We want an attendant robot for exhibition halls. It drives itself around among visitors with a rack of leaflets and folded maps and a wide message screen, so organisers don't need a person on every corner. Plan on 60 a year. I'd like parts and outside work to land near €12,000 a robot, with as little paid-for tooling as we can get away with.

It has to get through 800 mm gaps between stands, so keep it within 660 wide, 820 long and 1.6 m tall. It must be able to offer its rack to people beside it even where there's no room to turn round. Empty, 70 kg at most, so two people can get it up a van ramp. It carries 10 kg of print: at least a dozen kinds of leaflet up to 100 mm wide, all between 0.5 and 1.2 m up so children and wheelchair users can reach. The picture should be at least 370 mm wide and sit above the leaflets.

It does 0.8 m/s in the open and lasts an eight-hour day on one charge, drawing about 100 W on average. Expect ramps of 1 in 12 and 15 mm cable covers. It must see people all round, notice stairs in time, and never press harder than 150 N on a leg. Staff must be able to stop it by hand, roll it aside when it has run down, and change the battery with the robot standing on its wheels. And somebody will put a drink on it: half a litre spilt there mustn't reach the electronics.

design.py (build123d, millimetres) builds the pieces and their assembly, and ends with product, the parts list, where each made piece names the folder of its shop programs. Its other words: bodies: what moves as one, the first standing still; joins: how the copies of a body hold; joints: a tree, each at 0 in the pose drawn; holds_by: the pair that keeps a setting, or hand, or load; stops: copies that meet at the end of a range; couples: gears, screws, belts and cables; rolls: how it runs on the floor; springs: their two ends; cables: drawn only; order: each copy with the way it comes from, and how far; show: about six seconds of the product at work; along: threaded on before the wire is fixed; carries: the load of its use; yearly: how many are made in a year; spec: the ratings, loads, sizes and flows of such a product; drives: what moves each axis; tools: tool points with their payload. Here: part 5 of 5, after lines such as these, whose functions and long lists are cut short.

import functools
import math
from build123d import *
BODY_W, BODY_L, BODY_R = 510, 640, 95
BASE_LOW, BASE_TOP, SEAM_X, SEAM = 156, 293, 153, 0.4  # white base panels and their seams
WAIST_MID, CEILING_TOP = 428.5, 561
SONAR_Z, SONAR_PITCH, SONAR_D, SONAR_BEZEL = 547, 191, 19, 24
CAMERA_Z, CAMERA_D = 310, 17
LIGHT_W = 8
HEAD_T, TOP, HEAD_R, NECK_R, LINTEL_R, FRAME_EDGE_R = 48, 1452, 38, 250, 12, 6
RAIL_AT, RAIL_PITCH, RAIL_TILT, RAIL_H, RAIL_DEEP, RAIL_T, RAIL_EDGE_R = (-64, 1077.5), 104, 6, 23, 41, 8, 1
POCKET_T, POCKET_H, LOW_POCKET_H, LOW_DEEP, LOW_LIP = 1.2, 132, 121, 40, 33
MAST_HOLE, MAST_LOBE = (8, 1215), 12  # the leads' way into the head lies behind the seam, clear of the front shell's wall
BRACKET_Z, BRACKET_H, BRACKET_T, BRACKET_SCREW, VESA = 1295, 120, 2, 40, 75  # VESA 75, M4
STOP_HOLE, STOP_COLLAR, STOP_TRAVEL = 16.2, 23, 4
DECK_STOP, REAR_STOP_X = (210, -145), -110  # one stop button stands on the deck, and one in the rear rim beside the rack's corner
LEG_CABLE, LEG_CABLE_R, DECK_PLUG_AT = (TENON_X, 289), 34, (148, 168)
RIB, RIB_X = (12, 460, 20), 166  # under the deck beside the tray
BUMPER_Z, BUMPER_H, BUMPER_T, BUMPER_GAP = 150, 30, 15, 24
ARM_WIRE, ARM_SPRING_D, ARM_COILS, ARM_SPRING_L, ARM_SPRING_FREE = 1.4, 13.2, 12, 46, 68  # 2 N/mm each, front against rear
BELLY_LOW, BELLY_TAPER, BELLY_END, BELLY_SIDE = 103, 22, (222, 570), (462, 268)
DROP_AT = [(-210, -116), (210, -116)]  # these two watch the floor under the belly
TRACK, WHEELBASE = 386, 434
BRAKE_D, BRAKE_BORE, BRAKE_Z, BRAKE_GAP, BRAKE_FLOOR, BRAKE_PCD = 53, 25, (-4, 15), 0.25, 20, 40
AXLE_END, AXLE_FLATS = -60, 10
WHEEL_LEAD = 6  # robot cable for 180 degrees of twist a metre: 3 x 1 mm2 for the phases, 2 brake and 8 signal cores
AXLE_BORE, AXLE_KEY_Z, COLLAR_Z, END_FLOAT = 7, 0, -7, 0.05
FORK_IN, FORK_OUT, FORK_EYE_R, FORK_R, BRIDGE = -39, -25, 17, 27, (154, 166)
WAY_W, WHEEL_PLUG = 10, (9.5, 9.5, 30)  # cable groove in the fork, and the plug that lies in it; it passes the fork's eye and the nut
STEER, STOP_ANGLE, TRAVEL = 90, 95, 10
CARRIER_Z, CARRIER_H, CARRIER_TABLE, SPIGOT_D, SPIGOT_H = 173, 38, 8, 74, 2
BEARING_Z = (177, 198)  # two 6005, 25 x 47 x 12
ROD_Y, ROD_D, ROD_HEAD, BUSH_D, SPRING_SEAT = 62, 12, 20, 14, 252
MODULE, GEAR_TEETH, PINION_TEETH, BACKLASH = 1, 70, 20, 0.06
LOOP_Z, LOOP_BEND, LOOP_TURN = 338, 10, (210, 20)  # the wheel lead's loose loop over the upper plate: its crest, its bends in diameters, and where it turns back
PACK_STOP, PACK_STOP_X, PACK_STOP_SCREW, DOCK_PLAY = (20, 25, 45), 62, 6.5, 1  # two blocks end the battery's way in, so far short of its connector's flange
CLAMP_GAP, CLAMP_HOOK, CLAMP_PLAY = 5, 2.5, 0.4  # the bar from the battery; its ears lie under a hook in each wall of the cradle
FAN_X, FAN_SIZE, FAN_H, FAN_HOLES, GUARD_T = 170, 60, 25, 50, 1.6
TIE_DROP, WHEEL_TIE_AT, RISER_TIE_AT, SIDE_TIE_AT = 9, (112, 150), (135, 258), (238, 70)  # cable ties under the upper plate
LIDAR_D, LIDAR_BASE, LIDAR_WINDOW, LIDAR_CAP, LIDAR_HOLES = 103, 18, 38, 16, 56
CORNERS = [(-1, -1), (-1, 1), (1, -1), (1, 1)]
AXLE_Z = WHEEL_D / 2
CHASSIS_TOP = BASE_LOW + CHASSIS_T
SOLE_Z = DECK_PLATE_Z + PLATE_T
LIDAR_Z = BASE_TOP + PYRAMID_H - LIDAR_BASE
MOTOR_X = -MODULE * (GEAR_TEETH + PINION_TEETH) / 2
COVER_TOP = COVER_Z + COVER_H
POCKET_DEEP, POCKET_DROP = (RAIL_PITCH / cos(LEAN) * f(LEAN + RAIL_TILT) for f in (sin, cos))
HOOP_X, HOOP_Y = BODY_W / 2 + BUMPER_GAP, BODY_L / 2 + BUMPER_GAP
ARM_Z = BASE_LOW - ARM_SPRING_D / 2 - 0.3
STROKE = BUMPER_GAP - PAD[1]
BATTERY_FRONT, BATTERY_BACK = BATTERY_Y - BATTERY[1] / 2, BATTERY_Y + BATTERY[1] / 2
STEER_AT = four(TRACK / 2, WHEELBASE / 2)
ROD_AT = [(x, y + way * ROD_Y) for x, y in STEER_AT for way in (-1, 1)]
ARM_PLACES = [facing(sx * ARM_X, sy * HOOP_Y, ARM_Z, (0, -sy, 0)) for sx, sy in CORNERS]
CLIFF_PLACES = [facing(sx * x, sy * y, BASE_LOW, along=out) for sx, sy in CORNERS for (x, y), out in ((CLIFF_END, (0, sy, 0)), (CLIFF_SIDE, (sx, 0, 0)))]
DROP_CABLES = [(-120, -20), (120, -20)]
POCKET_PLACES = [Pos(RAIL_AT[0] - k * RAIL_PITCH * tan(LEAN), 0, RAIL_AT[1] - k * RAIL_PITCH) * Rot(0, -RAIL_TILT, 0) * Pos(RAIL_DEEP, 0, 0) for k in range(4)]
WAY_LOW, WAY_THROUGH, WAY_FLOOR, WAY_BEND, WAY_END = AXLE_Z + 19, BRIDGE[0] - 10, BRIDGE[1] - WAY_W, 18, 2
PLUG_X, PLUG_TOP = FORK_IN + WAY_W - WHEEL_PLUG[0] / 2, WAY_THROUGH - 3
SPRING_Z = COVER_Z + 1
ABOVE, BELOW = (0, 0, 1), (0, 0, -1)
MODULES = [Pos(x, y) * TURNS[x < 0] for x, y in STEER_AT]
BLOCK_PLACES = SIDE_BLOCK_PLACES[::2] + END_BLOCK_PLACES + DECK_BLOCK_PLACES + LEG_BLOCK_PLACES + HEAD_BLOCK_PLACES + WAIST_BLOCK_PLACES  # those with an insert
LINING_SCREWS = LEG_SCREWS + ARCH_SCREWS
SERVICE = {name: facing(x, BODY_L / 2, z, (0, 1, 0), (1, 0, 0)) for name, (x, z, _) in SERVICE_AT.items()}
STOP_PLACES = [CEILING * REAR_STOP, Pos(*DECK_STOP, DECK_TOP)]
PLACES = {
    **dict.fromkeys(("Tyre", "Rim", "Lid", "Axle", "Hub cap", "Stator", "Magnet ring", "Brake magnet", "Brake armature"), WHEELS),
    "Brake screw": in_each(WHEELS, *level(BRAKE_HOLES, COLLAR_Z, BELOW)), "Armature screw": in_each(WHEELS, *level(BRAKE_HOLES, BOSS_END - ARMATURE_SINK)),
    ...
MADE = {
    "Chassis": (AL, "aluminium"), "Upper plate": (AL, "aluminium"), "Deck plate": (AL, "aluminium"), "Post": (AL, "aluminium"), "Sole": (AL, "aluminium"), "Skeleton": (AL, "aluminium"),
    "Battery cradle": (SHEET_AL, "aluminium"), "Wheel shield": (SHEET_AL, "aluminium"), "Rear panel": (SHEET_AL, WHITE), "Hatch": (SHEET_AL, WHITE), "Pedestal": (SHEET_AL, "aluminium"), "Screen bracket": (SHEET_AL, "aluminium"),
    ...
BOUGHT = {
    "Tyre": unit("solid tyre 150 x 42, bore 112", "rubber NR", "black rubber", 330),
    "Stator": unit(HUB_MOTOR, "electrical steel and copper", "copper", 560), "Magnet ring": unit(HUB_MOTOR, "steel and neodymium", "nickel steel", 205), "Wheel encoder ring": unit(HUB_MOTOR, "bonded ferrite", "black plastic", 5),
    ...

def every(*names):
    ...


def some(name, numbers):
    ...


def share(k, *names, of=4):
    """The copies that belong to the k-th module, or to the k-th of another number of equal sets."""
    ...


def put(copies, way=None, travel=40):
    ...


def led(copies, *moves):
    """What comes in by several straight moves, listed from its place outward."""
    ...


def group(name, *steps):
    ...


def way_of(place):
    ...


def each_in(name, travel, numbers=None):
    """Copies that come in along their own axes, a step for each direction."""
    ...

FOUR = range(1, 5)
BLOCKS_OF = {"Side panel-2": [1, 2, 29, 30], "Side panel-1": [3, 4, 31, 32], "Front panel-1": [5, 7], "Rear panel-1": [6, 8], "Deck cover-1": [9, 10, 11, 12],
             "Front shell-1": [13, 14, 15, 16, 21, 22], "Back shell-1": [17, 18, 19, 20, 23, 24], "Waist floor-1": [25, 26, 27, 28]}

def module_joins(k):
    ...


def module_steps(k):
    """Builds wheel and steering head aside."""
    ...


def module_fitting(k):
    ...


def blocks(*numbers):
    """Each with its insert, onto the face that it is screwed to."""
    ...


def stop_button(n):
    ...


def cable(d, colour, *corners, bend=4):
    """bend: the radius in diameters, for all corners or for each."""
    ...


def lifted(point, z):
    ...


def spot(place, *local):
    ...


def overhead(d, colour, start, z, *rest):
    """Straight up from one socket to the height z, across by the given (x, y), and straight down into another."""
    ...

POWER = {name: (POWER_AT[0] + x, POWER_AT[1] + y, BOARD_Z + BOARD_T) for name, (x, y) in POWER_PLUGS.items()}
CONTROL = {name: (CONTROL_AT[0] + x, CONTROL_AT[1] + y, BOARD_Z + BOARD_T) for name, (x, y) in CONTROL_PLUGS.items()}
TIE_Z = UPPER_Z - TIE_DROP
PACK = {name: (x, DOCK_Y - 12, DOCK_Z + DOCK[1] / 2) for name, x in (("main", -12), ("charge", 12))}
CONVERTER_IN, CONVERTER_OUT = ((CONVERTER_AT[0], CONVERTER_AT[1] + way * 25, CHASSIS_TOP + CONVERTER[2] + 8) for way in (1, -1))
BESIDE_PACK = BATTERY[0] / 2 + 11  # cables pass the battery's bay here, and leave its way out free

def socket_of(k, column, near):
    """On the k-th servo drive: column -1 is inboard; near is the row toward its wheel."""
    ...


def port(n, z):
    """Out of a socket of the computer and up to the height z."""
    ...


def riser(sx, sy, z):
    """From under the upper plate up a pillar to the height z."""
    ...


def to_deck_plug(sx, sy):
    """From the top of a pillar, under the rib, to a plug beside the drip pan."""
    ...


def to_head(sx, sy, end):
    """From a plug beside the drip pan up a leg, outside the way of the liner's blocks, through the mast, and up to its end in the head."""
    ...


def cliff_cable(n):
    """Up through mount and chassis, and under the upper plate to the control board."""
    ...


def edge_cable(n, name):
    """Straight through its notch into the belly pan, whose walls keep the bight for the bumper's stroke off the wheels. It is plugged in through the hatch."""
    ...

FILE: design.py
def module_cables(k):
    at = lambda body, x, z, y=0: (f"{body} {k}", spot(MODULES[k - 1], x, y, z))
    sx, sy = CORNERS[k - 1]
    hub, motor, reader = (socket_of(k, column, True) for column in (0, -1, 1))
    loop, bridge, window, brake = AXLE_END - 17, WAY_FLOOR + WAY_W / 2, COLLAR_Z, POWER[f"brake {k}"]
    (tie_x, tie_y), (turn_x, turn_y) = WHEEL_TIE_AT, LOOP_TURN
    # The lead is free from the fork's groove to its tie: up the spindle, over the upper plate and back through the side window, 540 in all, so 90 degrees of steering twist it by 167 a metre.
    # Its socket passes groove and spindle, and its drive's plug the upper plate, so it is changed with both on.
    free = [at("fork", PLUG_X, PLUG_TOP), at("fork", PLUG_X, bridge), at("fork", WAY_END, bridge), at("carrier", WAY_END, LOOP_Z), (sx * turn_x, sy * turn_y, BASE_TOP + 12), (sx * tie_x, sy * turn_y, TIE_Z - 3)]
    tied = [(sx * tie_x, sy * (tie_y - 15), TIE_Z), (sx * tie_x, sy * (tie_y + 35), TIE_Z), (sx * tie_x, sy * (tie_y + 35), 228), lifted(hub, 228), hub]
    return [
        cable(3.5, "black", at("fork", window, AXLE_Z + 22), at("fork", window, AXLE_Z), at("fork", FORK_OUT, AXLE_Z), bend=3),  # phase and signal cores, in a glass-silk sleeve where they pass the axle's slot
        cable(1.6, "red", at("fork", BRAKE_Z[0], AXLE_Z + 19, 2.8), at("fork", window - 2, AXLE_Z + 19, 2.8), at("fork", window - 2, AXLE_Z + 8, 2), bend=3),
        cable(WHEEL_LEAD, "black", at("fork", FORK_OUT, AXLE_Z), at("fork", loop, AXLE_Z), at("fork", loop, AXLE_Z + 24), at("fork", PLUG_X, AXLE_Z + 24), at("fork", PLUG_X, PLUG_TOP - WHEEL_PLUG[2])),
        cable(WHEEL_LEAD, "black", *free, *tied, bend=[3, 3] + [LOOP_BEND] * 3 + [4] * 4),
        overhead(2.5, "red", (hub[0] + 8 * sx, *hub[1:]), 212 + 3 * k, (sx * 104, sy * 100), (sx * 104, brake[1] + 20), brake),  # the brake's two cores go on from the drive's plug
        cable(4, "black", at("carrier", MOTOR_X - 26, COVER_TOP + 76), at("carrier", MOTOR_X - 46, COVER_TOP + 76), at("carrier", MOTOR_X - 46, 255), lifted(motor, 240), motor),
        cable(3, "grey", at("carrier", 24, COVER_TOP + 4, -13 * sx * sy), at("carrier", 24, COVER_TOP + 4, -70 * sx * sy), lifted(reader, 235), reader),
    ]


SONAR_RING = [PLACES["Sonar"][n] for n in (0, 1, 2, 3, 4, 5, 6, 7)]
LAMP_ENDS = [(way * 12, BODY_L / 2 - LIGHT_W - 2, CEILING_TOP + 1) for way in (-1, 1)]

# Rails and what hangs on them:
# - 25 V battery (21 to 29.4), 30 A: pack > dock > breaker > power board (main fuse); nothing goes round the breaker. The charge socket goes to the pack's charge port, 10 A; the charger's plug joins its third pin
#   to its fourth, which holds the relays' transistors off on the power board, so the robot can't drive while it is plugged in. Neither of the two is joined to the socket's minus.
# - 25 V drives, 24 A: through relays K1 and K2 in series to four servo drives, 6 A each. K3 charges them through a fused 10 ohm wirewound resistor before K2 closes; it is in K2's channel,
#   so either channel alone isolates the drives. Each drive feeds its hub motor (5 A, 10 A peak, on 1 mm2 and 15 A contacts), its steering motor with encoder, and reads its absolute steering encoder.
#   The wheel's lead has 13 cores: 3 phases, 2 for the brake, 3 Hall, 3 encoder, and 2 for the sensors' supply.
# - 25 V switched, 5.5 A, for all else: the key, turned right, switches it on, and the control board holds it on. At a tenth of the charge the robot parks with its wheels straight and lets go of it;
#   the power board then draws nothing, and the 101 Wh that are left stay for the brake release, an hour of it.
# - 24 V brakes, 1.4 A, from the brake converter on the switched rail, whatever the pack's charge. The brakes' plugs are of a series that fits no other socket. K4 and K5, one in each channel, cut its output, and a 33 V suppressor empties the coils.
#   Without it the four brakes close: 12 N m stop the loaded robot from 0.8 m/s in 0.15 m.
# - Brake release: the key, turned left, where it can't be drawn, switches the rail on, holds K1, K2 and K3 off and drives K4 and K5. Their coils hang on the stop circuit, so a stop button or a contact edge
#   closes the brakes of a pushed robot too.
# - Stop circuit, 12 V, two channels: both stop buttons > rear contact edge > front contact edge. Channel 1 feeds the coils of K1 and K4 from a fuse, channel 2 takes those of K2, K3 and K5 to minus,
#   so a short between the two blows the fuse. Opening either drops the drives and closes the brakes; the computers stay on. The control board reads both channels after the buttons and after each edge,
#   and locks out if they differ; before each start it tries each relay alone and reads the rail behind it. Closing the circuit again starts nothing: that takes the key, turned right.
#   To back off from what it has touched, the control board bridges that one edge, by a relay, a transistor and an output for each channel (K6 to K9), which it reads back.
#   Each channel's timer adds up the time for which its relays are in, takes their supply away at 3 s and keeps it away for 19 s. Nothing bridges a stop button.
# - 25 V computer, 1.5 A, on the switched rail: feeds the lidar (12 V and Ethernet), camera and microphone (USB) and both speakers; Ethernet to the screen's player; serial link to the control board.
# - 12 V, 2.5 A, from the switched rail: screen, LED strips, two fans, relay coils.
# - 5 V, 1 A, from the switched rail: control board, which runs a CAN bus to each side's drives and the RS-485 chain of eight sonars, and measures eight cliff sensors and two drop sensors;
#   when one reads more than its trip, or its lead breaks, the board drops the drives and closes the brakes.
CABLES = [
    cable(9, "red", PACK["main"], lifted(PACK["main"], 250), (-BESIDE_PACK, 4, 250), (-BESIDE_PACK, 285, 250), spot(SERVICE["breaker"], 10, -15, -35)),
    cable(9, "red", spot(SERVICE["breaker"], 10, 13, -35), (-BESIDE_PACK, 285, 222), (-BESIDE_PACK, 10, 222), lifted(POWER["battery"], 222), POWER["battery"]),
    cable(6, "red", PACK["charge"], lifted(PACK["charge"], 238), (BESIDE_PACK, 4, 238), (BESIDE_PACK, 110, 204), (BESIDE_PACK, 280, 204), spot(SERVICE["socket"], 0, 0, -40), spot(SERVICE["socket"], 0, 0, -12)),
    cable(3, "white", spot(SERVICE["socket"], 0, 6, -12), spot(SERVICE["socket"], 0, 6, -45), (BESIDE_PACK + 6, 268, 198), (BESIDE_PACK + 6, 10, 198), lifted(POWER["charge"], 198), POWER["charge"]),
    cable(4, "red", spot(SERVICE["release"], -10, 15, -45), spot(SERVICE["release"], -10, 15, -68), (BESIDE_PACK, 252, 230), (BESIDE_PACK, 12, 230), lifted(POWER["release"], 230), POWER["release"]),
    overhead(4, "red", POWER["converter"], 210, (BESIDE_PACK + 12, -62), (BESIDE_PACK + 12, 185), CONVERTER_IN),
    overhead(4, "red", CONVERTER_OUT, 214, (BESIDE_PACK + 8, 120), (BESIDE_PACK + 8, -62), (POWER["converter"][0] + 5, *POWER["converter"][1:])),
    cable(4, "yellow", POWER["rear stop"], lifted(POWER["rear stop"], TIE_Z), (-95, 30, TIE_Z), *[(x + 2, y - 2, z) for x, y, z in riser(-1, 1, SONAR_Z - 2)], spot(STOP_PLACES[0], 0, 0, -75), spot(STOP_PLACES[0], 0, 0, -19.5)),
    cable(4, "yellow", POWER["deck stop"], lifted(POWER["deck stop"], TIE_Z), (95, -50, TIE_Z), *riser(1, -1, 584), *to_deck_plug(1, -1)),
    cable(4, "yellow", *[(x, y, SOLE_Z + z) for x, y, z in ((DECK_PLUG_AT[0], -DECK_PLUG_AT[1] - 18, 6), (DECK_PLUG_AT[0], -DECK_PLUG_AT[1] - 33, 2.5), (RIB_X + 12, -DECK_PLUG_AT[1] - 33, 2.5), (RIB_X + 12, DECK_STOP[1], 6))],
          spot(STOP_PLACES[1], -12, 0, -17), spot(STOP_PLACES[1], -7.9, 0, -17), bend=3),
    *[overhead(6, "red", POWER[f"drive {k}"], z, socket_of(k, -1, False)) for k, z in zip(FOUR, (226, 238, 232, 246))],
    *[overhead(4, "blue", CONTROL[bus], 250 + 8 * (k == 1), socket_of(k, 0, False)) for bus, k in (("left bus", 1), ("right bus", 3))],
    *[overhead(4, "blue", socket_of(k, 1, False), 225, socket_of(k + 1, 1, False)) for k in (1, 3)],
    *[c for k in FOUR for c in module_cables(k)],
    overhead(6, "grey", POWER["control"], 226, CONTROL["power"]), overhead(6, "grey", POWER["watch"], 242, CONTROL["watch"]),
    cable(5, "red", *port(0, 240), lifted(POWER["computer"], 240), POWER["computer"]),
    cable(4, "grey", *port(4, 230), lifted(CONTROL["computer"], 230), CONTROL["computer"]),
    *[cable(3, "black", POWER[f"fan {n}"], lifted(POWER[f"fan {n}"], 210), (x, 0, 210), (x, 0, CHASSIS_TOP + 12), (math.copysign(FAN_X - FAN_SIZE / 2, x), 0, CHASSIS_TOP + 12)) for n, x in ((1, -120), (2, 120))],
    edge_cable(0, "rear edge"), edge_cable(1, "front edge"),
    *[cliff_cable(n) for n in range(len(CLIFF_PLACES))],
    *[cable(3, "grey", lifted(at, BELLY_LOW), lifted(at, 128), lifted(hole, 128), lifted(hole, 252), lifted(CONTROL[name], 252), CONTROL[name]) for at, hole, name in zip(DROP_AT, DROP_CABLES, ("floor 9", "floor 10"))],
    cable(6, "grey", (0, -LIDAR_D / 2, LIDAR_Z + 6), (0, -78, LIDAR_Z + 6), (0, -105, 300), (-20, -125, 262), *port(3, 250)[::-1]),
    cable(4, "black", spot(PLACES["Camera"][0], 0, 0, -32), (0, -262, CAMERA_Z), (0, -255, 262), *port(2, 262)[::-1]),
    cable(5, "red", POWER["screen"], lifted(POWER["screen"], TIE_Z), (95, 30, TIE_Z), *riser(1, 1, 584), *to_deck_plug(1, 1)), cable(5, "red", *to_head(1, 1, (MAST_HOLE[0], 130, BRACKET_Z - BRACKET_H / 2))),
    cable(5, "blue", *port(1, 272), *riser(-1, -1, 584), *to_deck_plug(-1, -1)), cable(5, "blue", *to_head(-1, -1, (MAST_HOLE[0], -130, BRACKET_Z - BRACKET_H / 2))),
    cable(4, "grey", POWER["light"], lifted(POWER["light"], 274), (-90, 0, 274), *[(x - 2, y + 2, z) for x, y, z in riser(-1, 1, 550)], (-40, 270, 550), (-12, 285, 556), LAMP_ENDS[0]),
    cable(4, "grey", (-30, LAMP_ENDS[0][1], CEILING_TOP + 1), (-30, 280, 554), (30, 280, 554), (30, LAMP_ENDS[0][1], CEILING_TOP + 1)),
    cable(4, "black", *port(5, 262), *[(x - 2, y + 2, z) for x, y, z in riser(-1, -1, 530)], (-135, -240, 530), spot(PLACES["Speaker"][0], 43, 0, 10)),
    cable(3, "black", spot(PLACES["Speaker"][0], -43, 0, 10), spot(PLACES["Speaker"][1], 43, 0, 10)),
    cable(3, "black", *port(6, 266), *[(x + 2, y + 2, z) for x, y, z in riser(-1, -1, 538)], spot(PLACES["Microphone"][0], 0, 0, 25), spot(PLACES["Microphone"][0], 0, 0, 6)),
    cable(4, "grey", CONTROL["sonar"], lifted(CONTROL["sonar"], 276), *[(x + 2, y - 2, z) for x, y, z in riser(-1, -1, SONAR_Z)], spot(SONAR_RING[0], 0, 0, -50), spot(SONAR_RING[0], 0, 0, -20)),
    *[cable(3, "grey", spot(a, 0, 0, -20), spot(a, 0, 0, -55), spot(b, 0, 0, -55), spot(b, 0, 0, -20)) for a, b in zip(SONAR_RING, SONAR_RING[1:])],
]


def steered(*angles):
    return {f"steer {k}": angle for k, angle in zip(FOUR, angles)}


SPIN = round(math.degrees(math.atan2(WHEELBASE, TRACK)))

product = {
    "name": "Four-wheel-steered attendant robot with brochure rack",
    "yearly": 60,
    "pieces": {**{name: {"folder": name.lower().replace(" ", "_"), "material": material, "finish": finish} for name, (material, finish) in MADE.items()}, **BOUGHT},
    "bodies": {
        "frame": ["Chassis-1"],
        **{f"carrier {k}": share(k, "Carrier", "Steering bearing outer", "Circlip", "Upper bush", "Lower bush", "Gear cover", "Cover screw", "Steering motor", "Motor screw", "Steering encoder reader", "Reader screw") for k in FOUR},
        **{f"fork {k}": share(k, "Fork", "Wheel shield", "Wheel plug", "Spindle", "Fork screw", "Steering bearing inner", "Bearing spacer", "Gear key", "Steering gear", "Stop pin", "Tab washer", "Lock nut", "Steering encoder ring", "Lead sleeve",
                              "Axle", "Axle collar", "Axle shim", "Axle key", "Axle grommet", "Axle washer", "Axle nut", "Stator", "Brake magnet", "Brake screw", "Lid bearing inner", "Rim bearing inner") for k in FOUR},
        **{f"pinion {k}": share(k, "Pinion", "Motor shaft", "Set screw") for k in FOUR},
        **{f"wheel {k}": share(k, "Rim", "Tyre", "Lid", "Lid screw", "Hub cap", "Magnet ring", "Brake armature", "Brake shim", "Armature screw", "Wheel encoder ring", "Lid bearing outer", "Rim bearing outer") for k in FOUR},
        "bumper": every("Bumper hoop", "Bumper bar", "Contact edge", "Bumper arm", "Hoop screw", "Bumper pad"),
        "lidar head": ["Lidar head-1"], "stop button 1": ["Stop button head-1"], "stop button 2": ["Stop button head-2"], "release lock": ["Release lock-1"],
    },
    "joins": [
        *[join for k in FOUR for join in module_joins(k)],
        *[[f"Bump sleeve-{n}", f"Guide rod-{n}", "press"] for n in range(1, 9)],
        *[[copy, plate, "press"] for name, plate in (("Chassis grommet", "Chassis-1"), ("Deck grommet", "Deck plate-1")) for copy in every(name)],
        *[[insert, block, "press"] for insert, block in zip(every("Insert"), every("Shell block")[:len(BLOCK_PLACES)] + every("Liner block", "Crown block"))],
        *[[a, b, "press"] for a, b in zip(every("Mast grommet"), every("Skeleton"))],
        *[[copy, plate, "glue"] for name, plate in (("Cable tie", "Upper plate-1"), ("Deck plug", "Deck plate-1")) for copy in every(name)],
        *[[cheek, f"Rail-{k}", "weld"] for k in FOUR for cheek in share(k, "Rail cheek")],  # TIG, on the inside
        *[[block, shell, "glue"] for shell, numbers in BLOCKS_OF.items() for block in some("Shell block", numbers)],
        *[[hoop, bar, "weld"] for hoop in every("Bumper hoop") for bar in every("Bumper bar")],  # TIG, dressed flush
        *[[a, b, "glue"] for a, b in [*zip(every("Contact edge"), every("Bumper hoop")), *zip(every("LED strip"), every("Light guide"))]],
        *[[pad, f"Bumper hoop-{1 + (sy < 0)}", "glue"] for pad, (_, sy) in zip(every("Bumper pad"), CORNERS)],
        *[[copy, "Belly pan-1", "glue"] for copy in every("Drop sensor")], *[[a, b, "glue"] for a, b in zip(every("Cliff sensor"), every("Cliff mount"))],
        *[[copy, sheet, "press"] for name, sheet in (("Hatch nut", "Rear panel-1"), ("Bracket nut", "Screen bracket-1"), ("Lip nut", "Low pocket-1")) for copy in every(name)],
        *[[spacer, f"Skeleton-{1 + (sy < 0)}", "glue"] for spacer, (_, sy, _) in zip(every("Strip spacer"), LINING_SCREWS)],
        *[["Battery-1", runner, "rests"] for runner in every("Battery runner")], *[[disc, "Battery-1", "glue"] for disc in every("Thrust disc")],
        ["Drip pan-1", "Deck plate-1", "rests"], ["Deck tray-1", "Drip pan-1", "rests"], ["Pan seal-1", "Drip pan-1", "glue"], *[["Deck seal-1", guide, "glue"] for guide in every("Light guide")],
        *[[copy, "Waist floor-1", "glue"] for copy in every("Pillar", "Camera", "Lidar seal")],
        *[[copy, "Waist ceiling-1", "glue"] for copy in every("Pillar", "Sonar", "Speaker", "Microphone", "Light guide", "Stop gusset")],
        *[[copy, "Deck cover-1", "glue"] for copy in every("Foot", "Mirrored foot", "Deck rib", "Stop prop")],
        *[[block, f"Liner-{k}", "glue"] for k in (1, 2) for block in share(k, "Liner block", "Crown block", of=2)],
        ["Screen glass-1", "Screen-1", "glue"],
    ],
    "joints": [
        *[joint for k, (x, y) in zip(FOUR, STEER_AT) for joint in (
            {"name": f"springing {k}", "type": "slide", "on": "frame", "moves": f"carrier {k}", "at": [x, y, CARRIER_Z], "axis": [0, 0, 1], "range": [0, TRAVEL]},
            {"name": f"steer {k}", "type": "hinge", "on": f"carrier {k}", "moves": f"fork {k}", "at": [x, y, BEARING_Z[0]], "axis": [0, 0, 1], "range": [-STEER, STEER]},
            {"name": f"pinion {k}", "type": "hinge", "on": f"carrier {k}", "moves": f"pinion {k}", "at": list(spot(MODULES[k - 1], MOTOR_X, 0, COVER_TOP)), "axis": [0, 0, 1]},
            {"name": f"wheel {k}", "type": "hinge", "on": f"fork {k}", "moves": f"wheel {k}", "at": [x, y, AXLE_Z], "axis": [1, 0, 0]})],
        {"name": "scan", "type": "hinge", "on": "frame", "moves": "lidar head", "at": [0, 0, WAIST_MID], "axis": [0, 0, 1]},
        {"name": "bump", "type": "slide", "on": "frame", "moves": "bumper", "at": [0, 0, ARM_Z], "axis": [0, 1, 0], "range": [-STROKE, STROKE]},
        *[{"name": f"stop {n}", "type": "slide", "on": "frame", "moves": f"stop button {n}", "at": list(spot(place)), "axis": [-v for v in way_of(place)], "range": [0, STOP_TRAVEL],
           "holds_by": [f"Stop button head-{n}", f"Stop button body-{n}"]} for n, place in enumerate(STOP_PLACES, 1)],
        {"name": "release", "type": "hinge", "on": "frame", "moves": "release lock", "at": list(spot(SERVICE["release"])), "axis": [0, 1, 0], "range": [-45, 45], "holds_by": ["Release lock-1", "Release body-1"]},
    ],
    "stops": [stop for k in FOUR for stop in ({"joint": f"springing {k}", "at": 0, "between": [f"Lower bush-{2 * k}", f"Rebound buffer-{2 * k}"]}, {"joint": f"springing {k}", "at": TRAVEL, "between": [f"Upper bush-{2 * k}", f"Bump sleeve-{2 * k}"]})]
    + [{"joint": "bump", "at": STROKE, "between": ["Bumper pad-1", "Front panel-1"]}, {"joint": "bump", "at": -STROKE, "between": ["Bumper pad-2", "Rear panel-1"]}],
    "couples": [{"follows": f"pinion {k}", "drive": f"steer {k}", "ratio": -GEAR_TEETH / PINION_TEETH, "between": [f"Pinion-{k}", f"Steering gear-{k}"]} for k in FOUR],
    "springs": [{"copy": f"Spring-{n + 1}", "from": ["frame", [x, y, SPRING_SEAT]], "to": [f"carrier {n // 2 + 1}", [x, y, SPRING_Z]]} for n, (x, y) in enumerate(ROD_AT)]
    + [{"copy": f"Arm spring-{n}", "from": ["bumper", list(spot(place))], "to": ["frame", list(spot(place, 0, 0, ARM_SPRING_L))]} for n, place in enumerate(ARM_PLACES, 1)],
    "drives": [
        *[{"joint": f"steer {k}", "by": share(k, "Steering motor", "Motor shaft"), "rated": 5, "peak": 10, "speed": 180} for k in FOUR],
        *[{"joint": f"wheel {k}", "by": share(k, "Stator", "Magnet ring"), "rated": 3, "peak": 6, "speed": 620, "brake": True} for k in FOUR],
        {"joint": "scan", "by": ["Lidar base-1", "Lidar head-1"], "rated": 0.02, "peak": 0.05, "speed": 3600},
    ],
    "rolls": {"along": [0, -1, 0], "wheels": [[f"wheel {k}", f"Tyre-{k}"] for k in FOUR]},
    "tools": [{"on": "Pocket-2", "at": list(spot(POCKET_PLACES[1], -POCKET_DEEP / 2, 0, -POCKET_H)), "payload_kg": 10}],
    "carries": [{"on": every("Pocket", "Low pocket"), "newtons": 100}],
    "cables": CABLES,
    "order": [
        *[step for k in FOUR for step in module_steps(k)],
        *[group(f"block-{n}", put(f"Shell block-{n}"), *each_in("Insert", 12, [n])) for n in range(1, len(BLOCK_PLACES) + 1)],
        *[group(block.lower(), put(block), *each_in("Insert", 12, [n])) for n, block in enumerate(every("Liner block", "Crown block"), len(BLOCK_PLACES) + 1)],
        *[group(f"cliff-{n}", put(f"Cliff mount-{n}"), *each_in("Cliff sensor", 10, [n])) for n in range(1, len(CLIFF_PLACES) + 1)],
        group("cradle", put("Battery cradle-1"), put("Battery dock-1", (0, 1, 0), 30), put(every("Dock screw"), (0, -1, 0), 15)),
        group("lidar", put(every("Lidar base", "Lidar window", "Lidar head", "Lidar cap")), put("Pedestal-1", BELOW, 20), put(every("Lidar screw"), BELOW, 15)),
        group("upper frame", put("Upper plate-1"), put(every("Post"), ABOVE, 20), put(every("Post foot screw", "Panel stay", "Cable tie", "Battery keeper") + some("Shell block", range(29, 33)), BELOW, 20),
              put(every("Stay screw", "Panel head screw", "Keeper screw"), BELOW, 30),
              *blocks(*BLOCKS_OF["Waist floor-1"]), put(every("Waist screw"), BELOW, 20), put("@lidar", ABOVE, 20), put(every("Pedestal screw"), ABOVE, 15)),
        group("rear", put("Rear panel-1"), put(every("Hatch nut"), (0, -1, 0), 10), put(every("Release body", "Release lock"), (0, 1, 0)), put("Release nut-1", (0, -1, 0)), put("Release contacts-1", (0, -1, 0)),
              put("Breaker-1", (0, -1, 0)), put("Breaker nut-1", (0, 1, 0)), put("Charge socket-1", (0, 1, 0)), put("Socket nut-1", (0, -1, 0))),
        group("ceiling", put("Waist ceiling-1"), *each_in("Sonar", 30), *each_in("Speaker", 30), *each_in("Microphone", 30), put("Stop gusset-1", ABOVE), *stop_button(1)),
        group("waist", put("Waist floor-1"), put("Lidar seal-1", BELOW, 20), *each_in("Camera", 40), put(every("Pillar"), ABOVE, 80), put("@ceiling", ABOVE, 130), put(every("Light guide"), ABOVE, 15), put(every("LED strip"), ABOVE, 15),
              put("Deck seal-1", ABOVE, 10)),
        *[group(f"sole-{n}", put(f"Sole-{n}"), *blocks(*[8 + k for k in pair]), put(some("Deck screw", pair), BELOW, 20)) for n, pair in ((1, (2, 4)), (2, (1, 3)))],
        group("bracket", put("Screen bracket-1"), *each_in("Bracket nut", 10)),
        # The soles' blocks are bonded to the deck cover on a spare deck plate, which serves as the jig.
        group("top", put("Deck cover-1"), *stop_button(2), put(every("Deck rib", "Stop prop"), BELOW), put(every("Foot", "Mirrored foot"), ABOVE, 20), put("@sole-1", BELOW), put("@sole-2", BELOW), put(every("Skeleton"), ABOVE, 90), put(every("Tenon screw"), BELOW, 25),
              *each_in("Mast grommet", 15), *each_in("Strip spacer", 15), put("@bracket", (1, 0, 0)), *each_in("Bracket screw", 25)),
        # Shells and liners get their blocks on a spare frame. None is bonded to another, so each goes on and comes off by its screws: a liner lays the leads in its legs open.
        *[group(name, put(f"{name}-1"), put(some("@block", BLOCKS_OF[f"{name}-1"]), (way, 0, 0), 30)) for name, way in (("Front shell", 1), ("Back shell", -1))],
        *[group(f"liner-{k}", put(f"Liner-{k}"), put(["@" + block.lower() for block in share(k, "Liner block", "Crown block", of=2)], (0, way, 0), 40)) for k, way in ((1, -1), (2, 1))],
        group("pan", put("Drip pan-1"), put("Pan seal-1", ABOVE, 10), put("Deck tray-1", ABOVE)),
        group("bumper", put("Bumper hoop-1"), put(every("Bumper bar"), (0, -1, 0)), put("Bumper hoop-2", (0, -1, 0)), *each_in("Bumper arm", 15), *each_in("Hoop screw", 30), *each_in("Arm spring", 80),
              *[put(some("Arm guide", pair) + some("Bumper pad", pair), (0, way, 0), 40) for way, pair in ((1, (1, 3)), (-1, (2, 4)))], put("Contact edge-1", (0, 1, 0), 280), put("Contact edge-2", (0, -1, 0), 280)),
        *[group(f"rail-{k}", put(f"Rail-{k}"), put(share(k, "Rail cheek"), (1, 0, 0))) for k in FOUR],
        group("rack", put("Low pocket-1"), *each_in("Lip nut", 10), *[put(f"Pocket-{k}", (1, 0, 0)) for k in (3, 2, 1)], *each_in("Rivet", 15), *[put(f"@rail-{k}", (-1, 0, 0), 60) for k in FOUR],
              put("Left strip-1", (0, 1, 0), 20), put("Right strip-1", (0, -1, 0), 20), *each_in("Rail screw", 20), *each_in("Lip screw", 20)),
        group("belly", put("Belly pan-1"), put(every("Drop sensor"), BELOW, 15)),
        put("Chassis-1"), put("@cradle", ABOVE), put(every("Battery runner", "Battery stop"), ABOVE, 70), put(every("Cradle screw"), ABOVE, 20), put(every("Battery stop screw"), BELOW, 25),
        put(every("Servo drive", "Computer", "Brake converter", "Fan", "Board standoff", "Chassis grommet"), ABOVE), put(every("Fan guard"), ABOVE), put(every("Drive screw", "Computer screw", "Converter screw", "Fan screw"), ABOVE),
        put(every("Power board", "Control board"), ABOVE), put(every("Board screw"), ABOVE, 15),
        *blocks(*range(1, 9)), put(every("Panel foot screw"), BELOW, 15),
        *[put(f"@cliff-{n}", BELOW, 20) for n in range(1, len(CLIFF_PLACES) + 1)], put(every("Mount screw"), BELOW, 15),
        *[step for k in FOUR for step in module_fitting(k)],
        # For work on a steering module, all from the upper plate up lifts off as one, with its rods, once panels and rod foot screws are off and its leads are unplugged.
        put("@upper frame", ABOVE, 60), put(every("Rod head screw"), ABOVE, 20),
        put("@waist", ABOVE, 290), put("Deck plate-1", ABOVE), put(every("Post head screw", "Deck grommet", "Deck plug"), ABOVE, 20),
        put("@top", ABOVE, 60), put(every("Sole screw"), ABOVE, 30), led("@pan", (0, 0, 32), (-420, 0, 0)),
        put("@Front shell", (-1, 0, 0), 200), put("@Back shell", (1, 0, 0), 200), *[led(some("Brow screw", pair), (0, 30 * way, 0), (-60, 0, 0)) for pair, way in (((1, 3), 1), ((2, 4), -1))],
        put("@liner-1", (0, 1, 0), 90), put("@liner-2", (0, -1, 0), 90), *each_in("Liner screw", 25), put("@rack", (-1, 0, 0), 150), *each_in("Right back strip", 20), *each_in("Left back strip", 20),
        *[led(share(k, "Strip screw"), (0, -40 * sy, 0), (150 * sx, 0, 0)) for k, (sx, sy) in zip(FOUR, CORNERS)], *each_in("Arch", 20, (1, 3)), *each_in("Arch", 20, (2, 4)), *each_in("Arch screw", 40),
        put(every("Ledge"), (1, 0, 0)), *[led(share(k, "Ledge screw", of=2), (0, 32 * way, 0), (100, 0, 0)) for k, way in ((1, 1), (2, -1))], put("Back panel-1", (1, 0, 0), 60), *each_in("Back screw", 15),
        put(every("Screen", "Screen glass"), (-1, 0, 0), 60), put(every("Screen screw"), (1, 0, 0), 15),
        put("Side panel-2", (-1, 0, 0), 120), put("Side panel-1", (1, 0, 0), 120), put("Front panel-1", (0, -1, 0)), put("@rear", (0, 1, 0), 70), *each_in("Rear screw", 15),
        put("@bumper", BELOW, 170), put(every("Arm washer"), BELOW, 10), put(every("Arm screw"), BELOW, 30),
        put(every("Belly standoff"), BELOW, 15), put("@belly", BELOW, 160), put(every("Belly screw"), BELOW, 15),
        # The battery goes in last, and comes out the same way with the robot on its wheels.
        put("Battery-1", (0, 1, 0), 340), put(every("Thrust disc"), (0, 1, 0)), led("Battery clamp-1", (0, -CLAMP_HOOK - CLAMP_PLAY / 2, 0), (0, 0, 18), (0, 45, 0)), put(every("Clamp nut"), (0, 1, 0), 25), put(every("Clamp screw"), (0, 1, 0)),
        put("Hatch-1", (0, 1, 0), 20), put(every("Hatch screw"), (0, 1, 0), 15),
    ],
    "show": [
        {"light": True, "seconds": 0.3},
        {"move": {"roll": 500, "scan": 720}, "seconds": 1.6},
        {"move": {**steered(SPIN, -SPIN, -SPIN, SPIN), "scan": 1080}, "seconds": 0.9},
        {"move": {**steered(*[STEER] * 4), "scan": 1440}, "seconds": 0.9},
        {"move": {**steered(0, 0, 0, 0), "scan": 1800}, "seconds": 0.8},
        {"move": {"roll": 1000, "scan": 2520}, "seconds": 1.6},
    ],
    "spec": {
        "grams": 55000,
        "size": [2 * (HOOP_Y + BUMPER_T + 5), 2 * (HOOP_X + BUMPER_T + 5), TOP],
        "volts": 25, "watts": 100, "run_hours": 8,
        "loads": [
            {"on": "Rail-4", "newtons": 175, "way": [1, 0, 0], "at": list(spot(POCKET_PLACES[3], -RAIL_DEEP, 0, -RAIL_H / 2))},
            {"on": "Stop button body-1", "newtons": 250, "way": [0, -1, 0]}, {"on": "Stop button body-2", "newtons": 250, "way": [0, 0, -1]},
            {"on": "Battery stop-1", "newtons": 370, "way": [0, -1, 0], "at": [-PACK_STOP_X, BATTERY_FRONT, CHASSIS_TOP + PACK_STOP[2]]},
        ],
    },
}
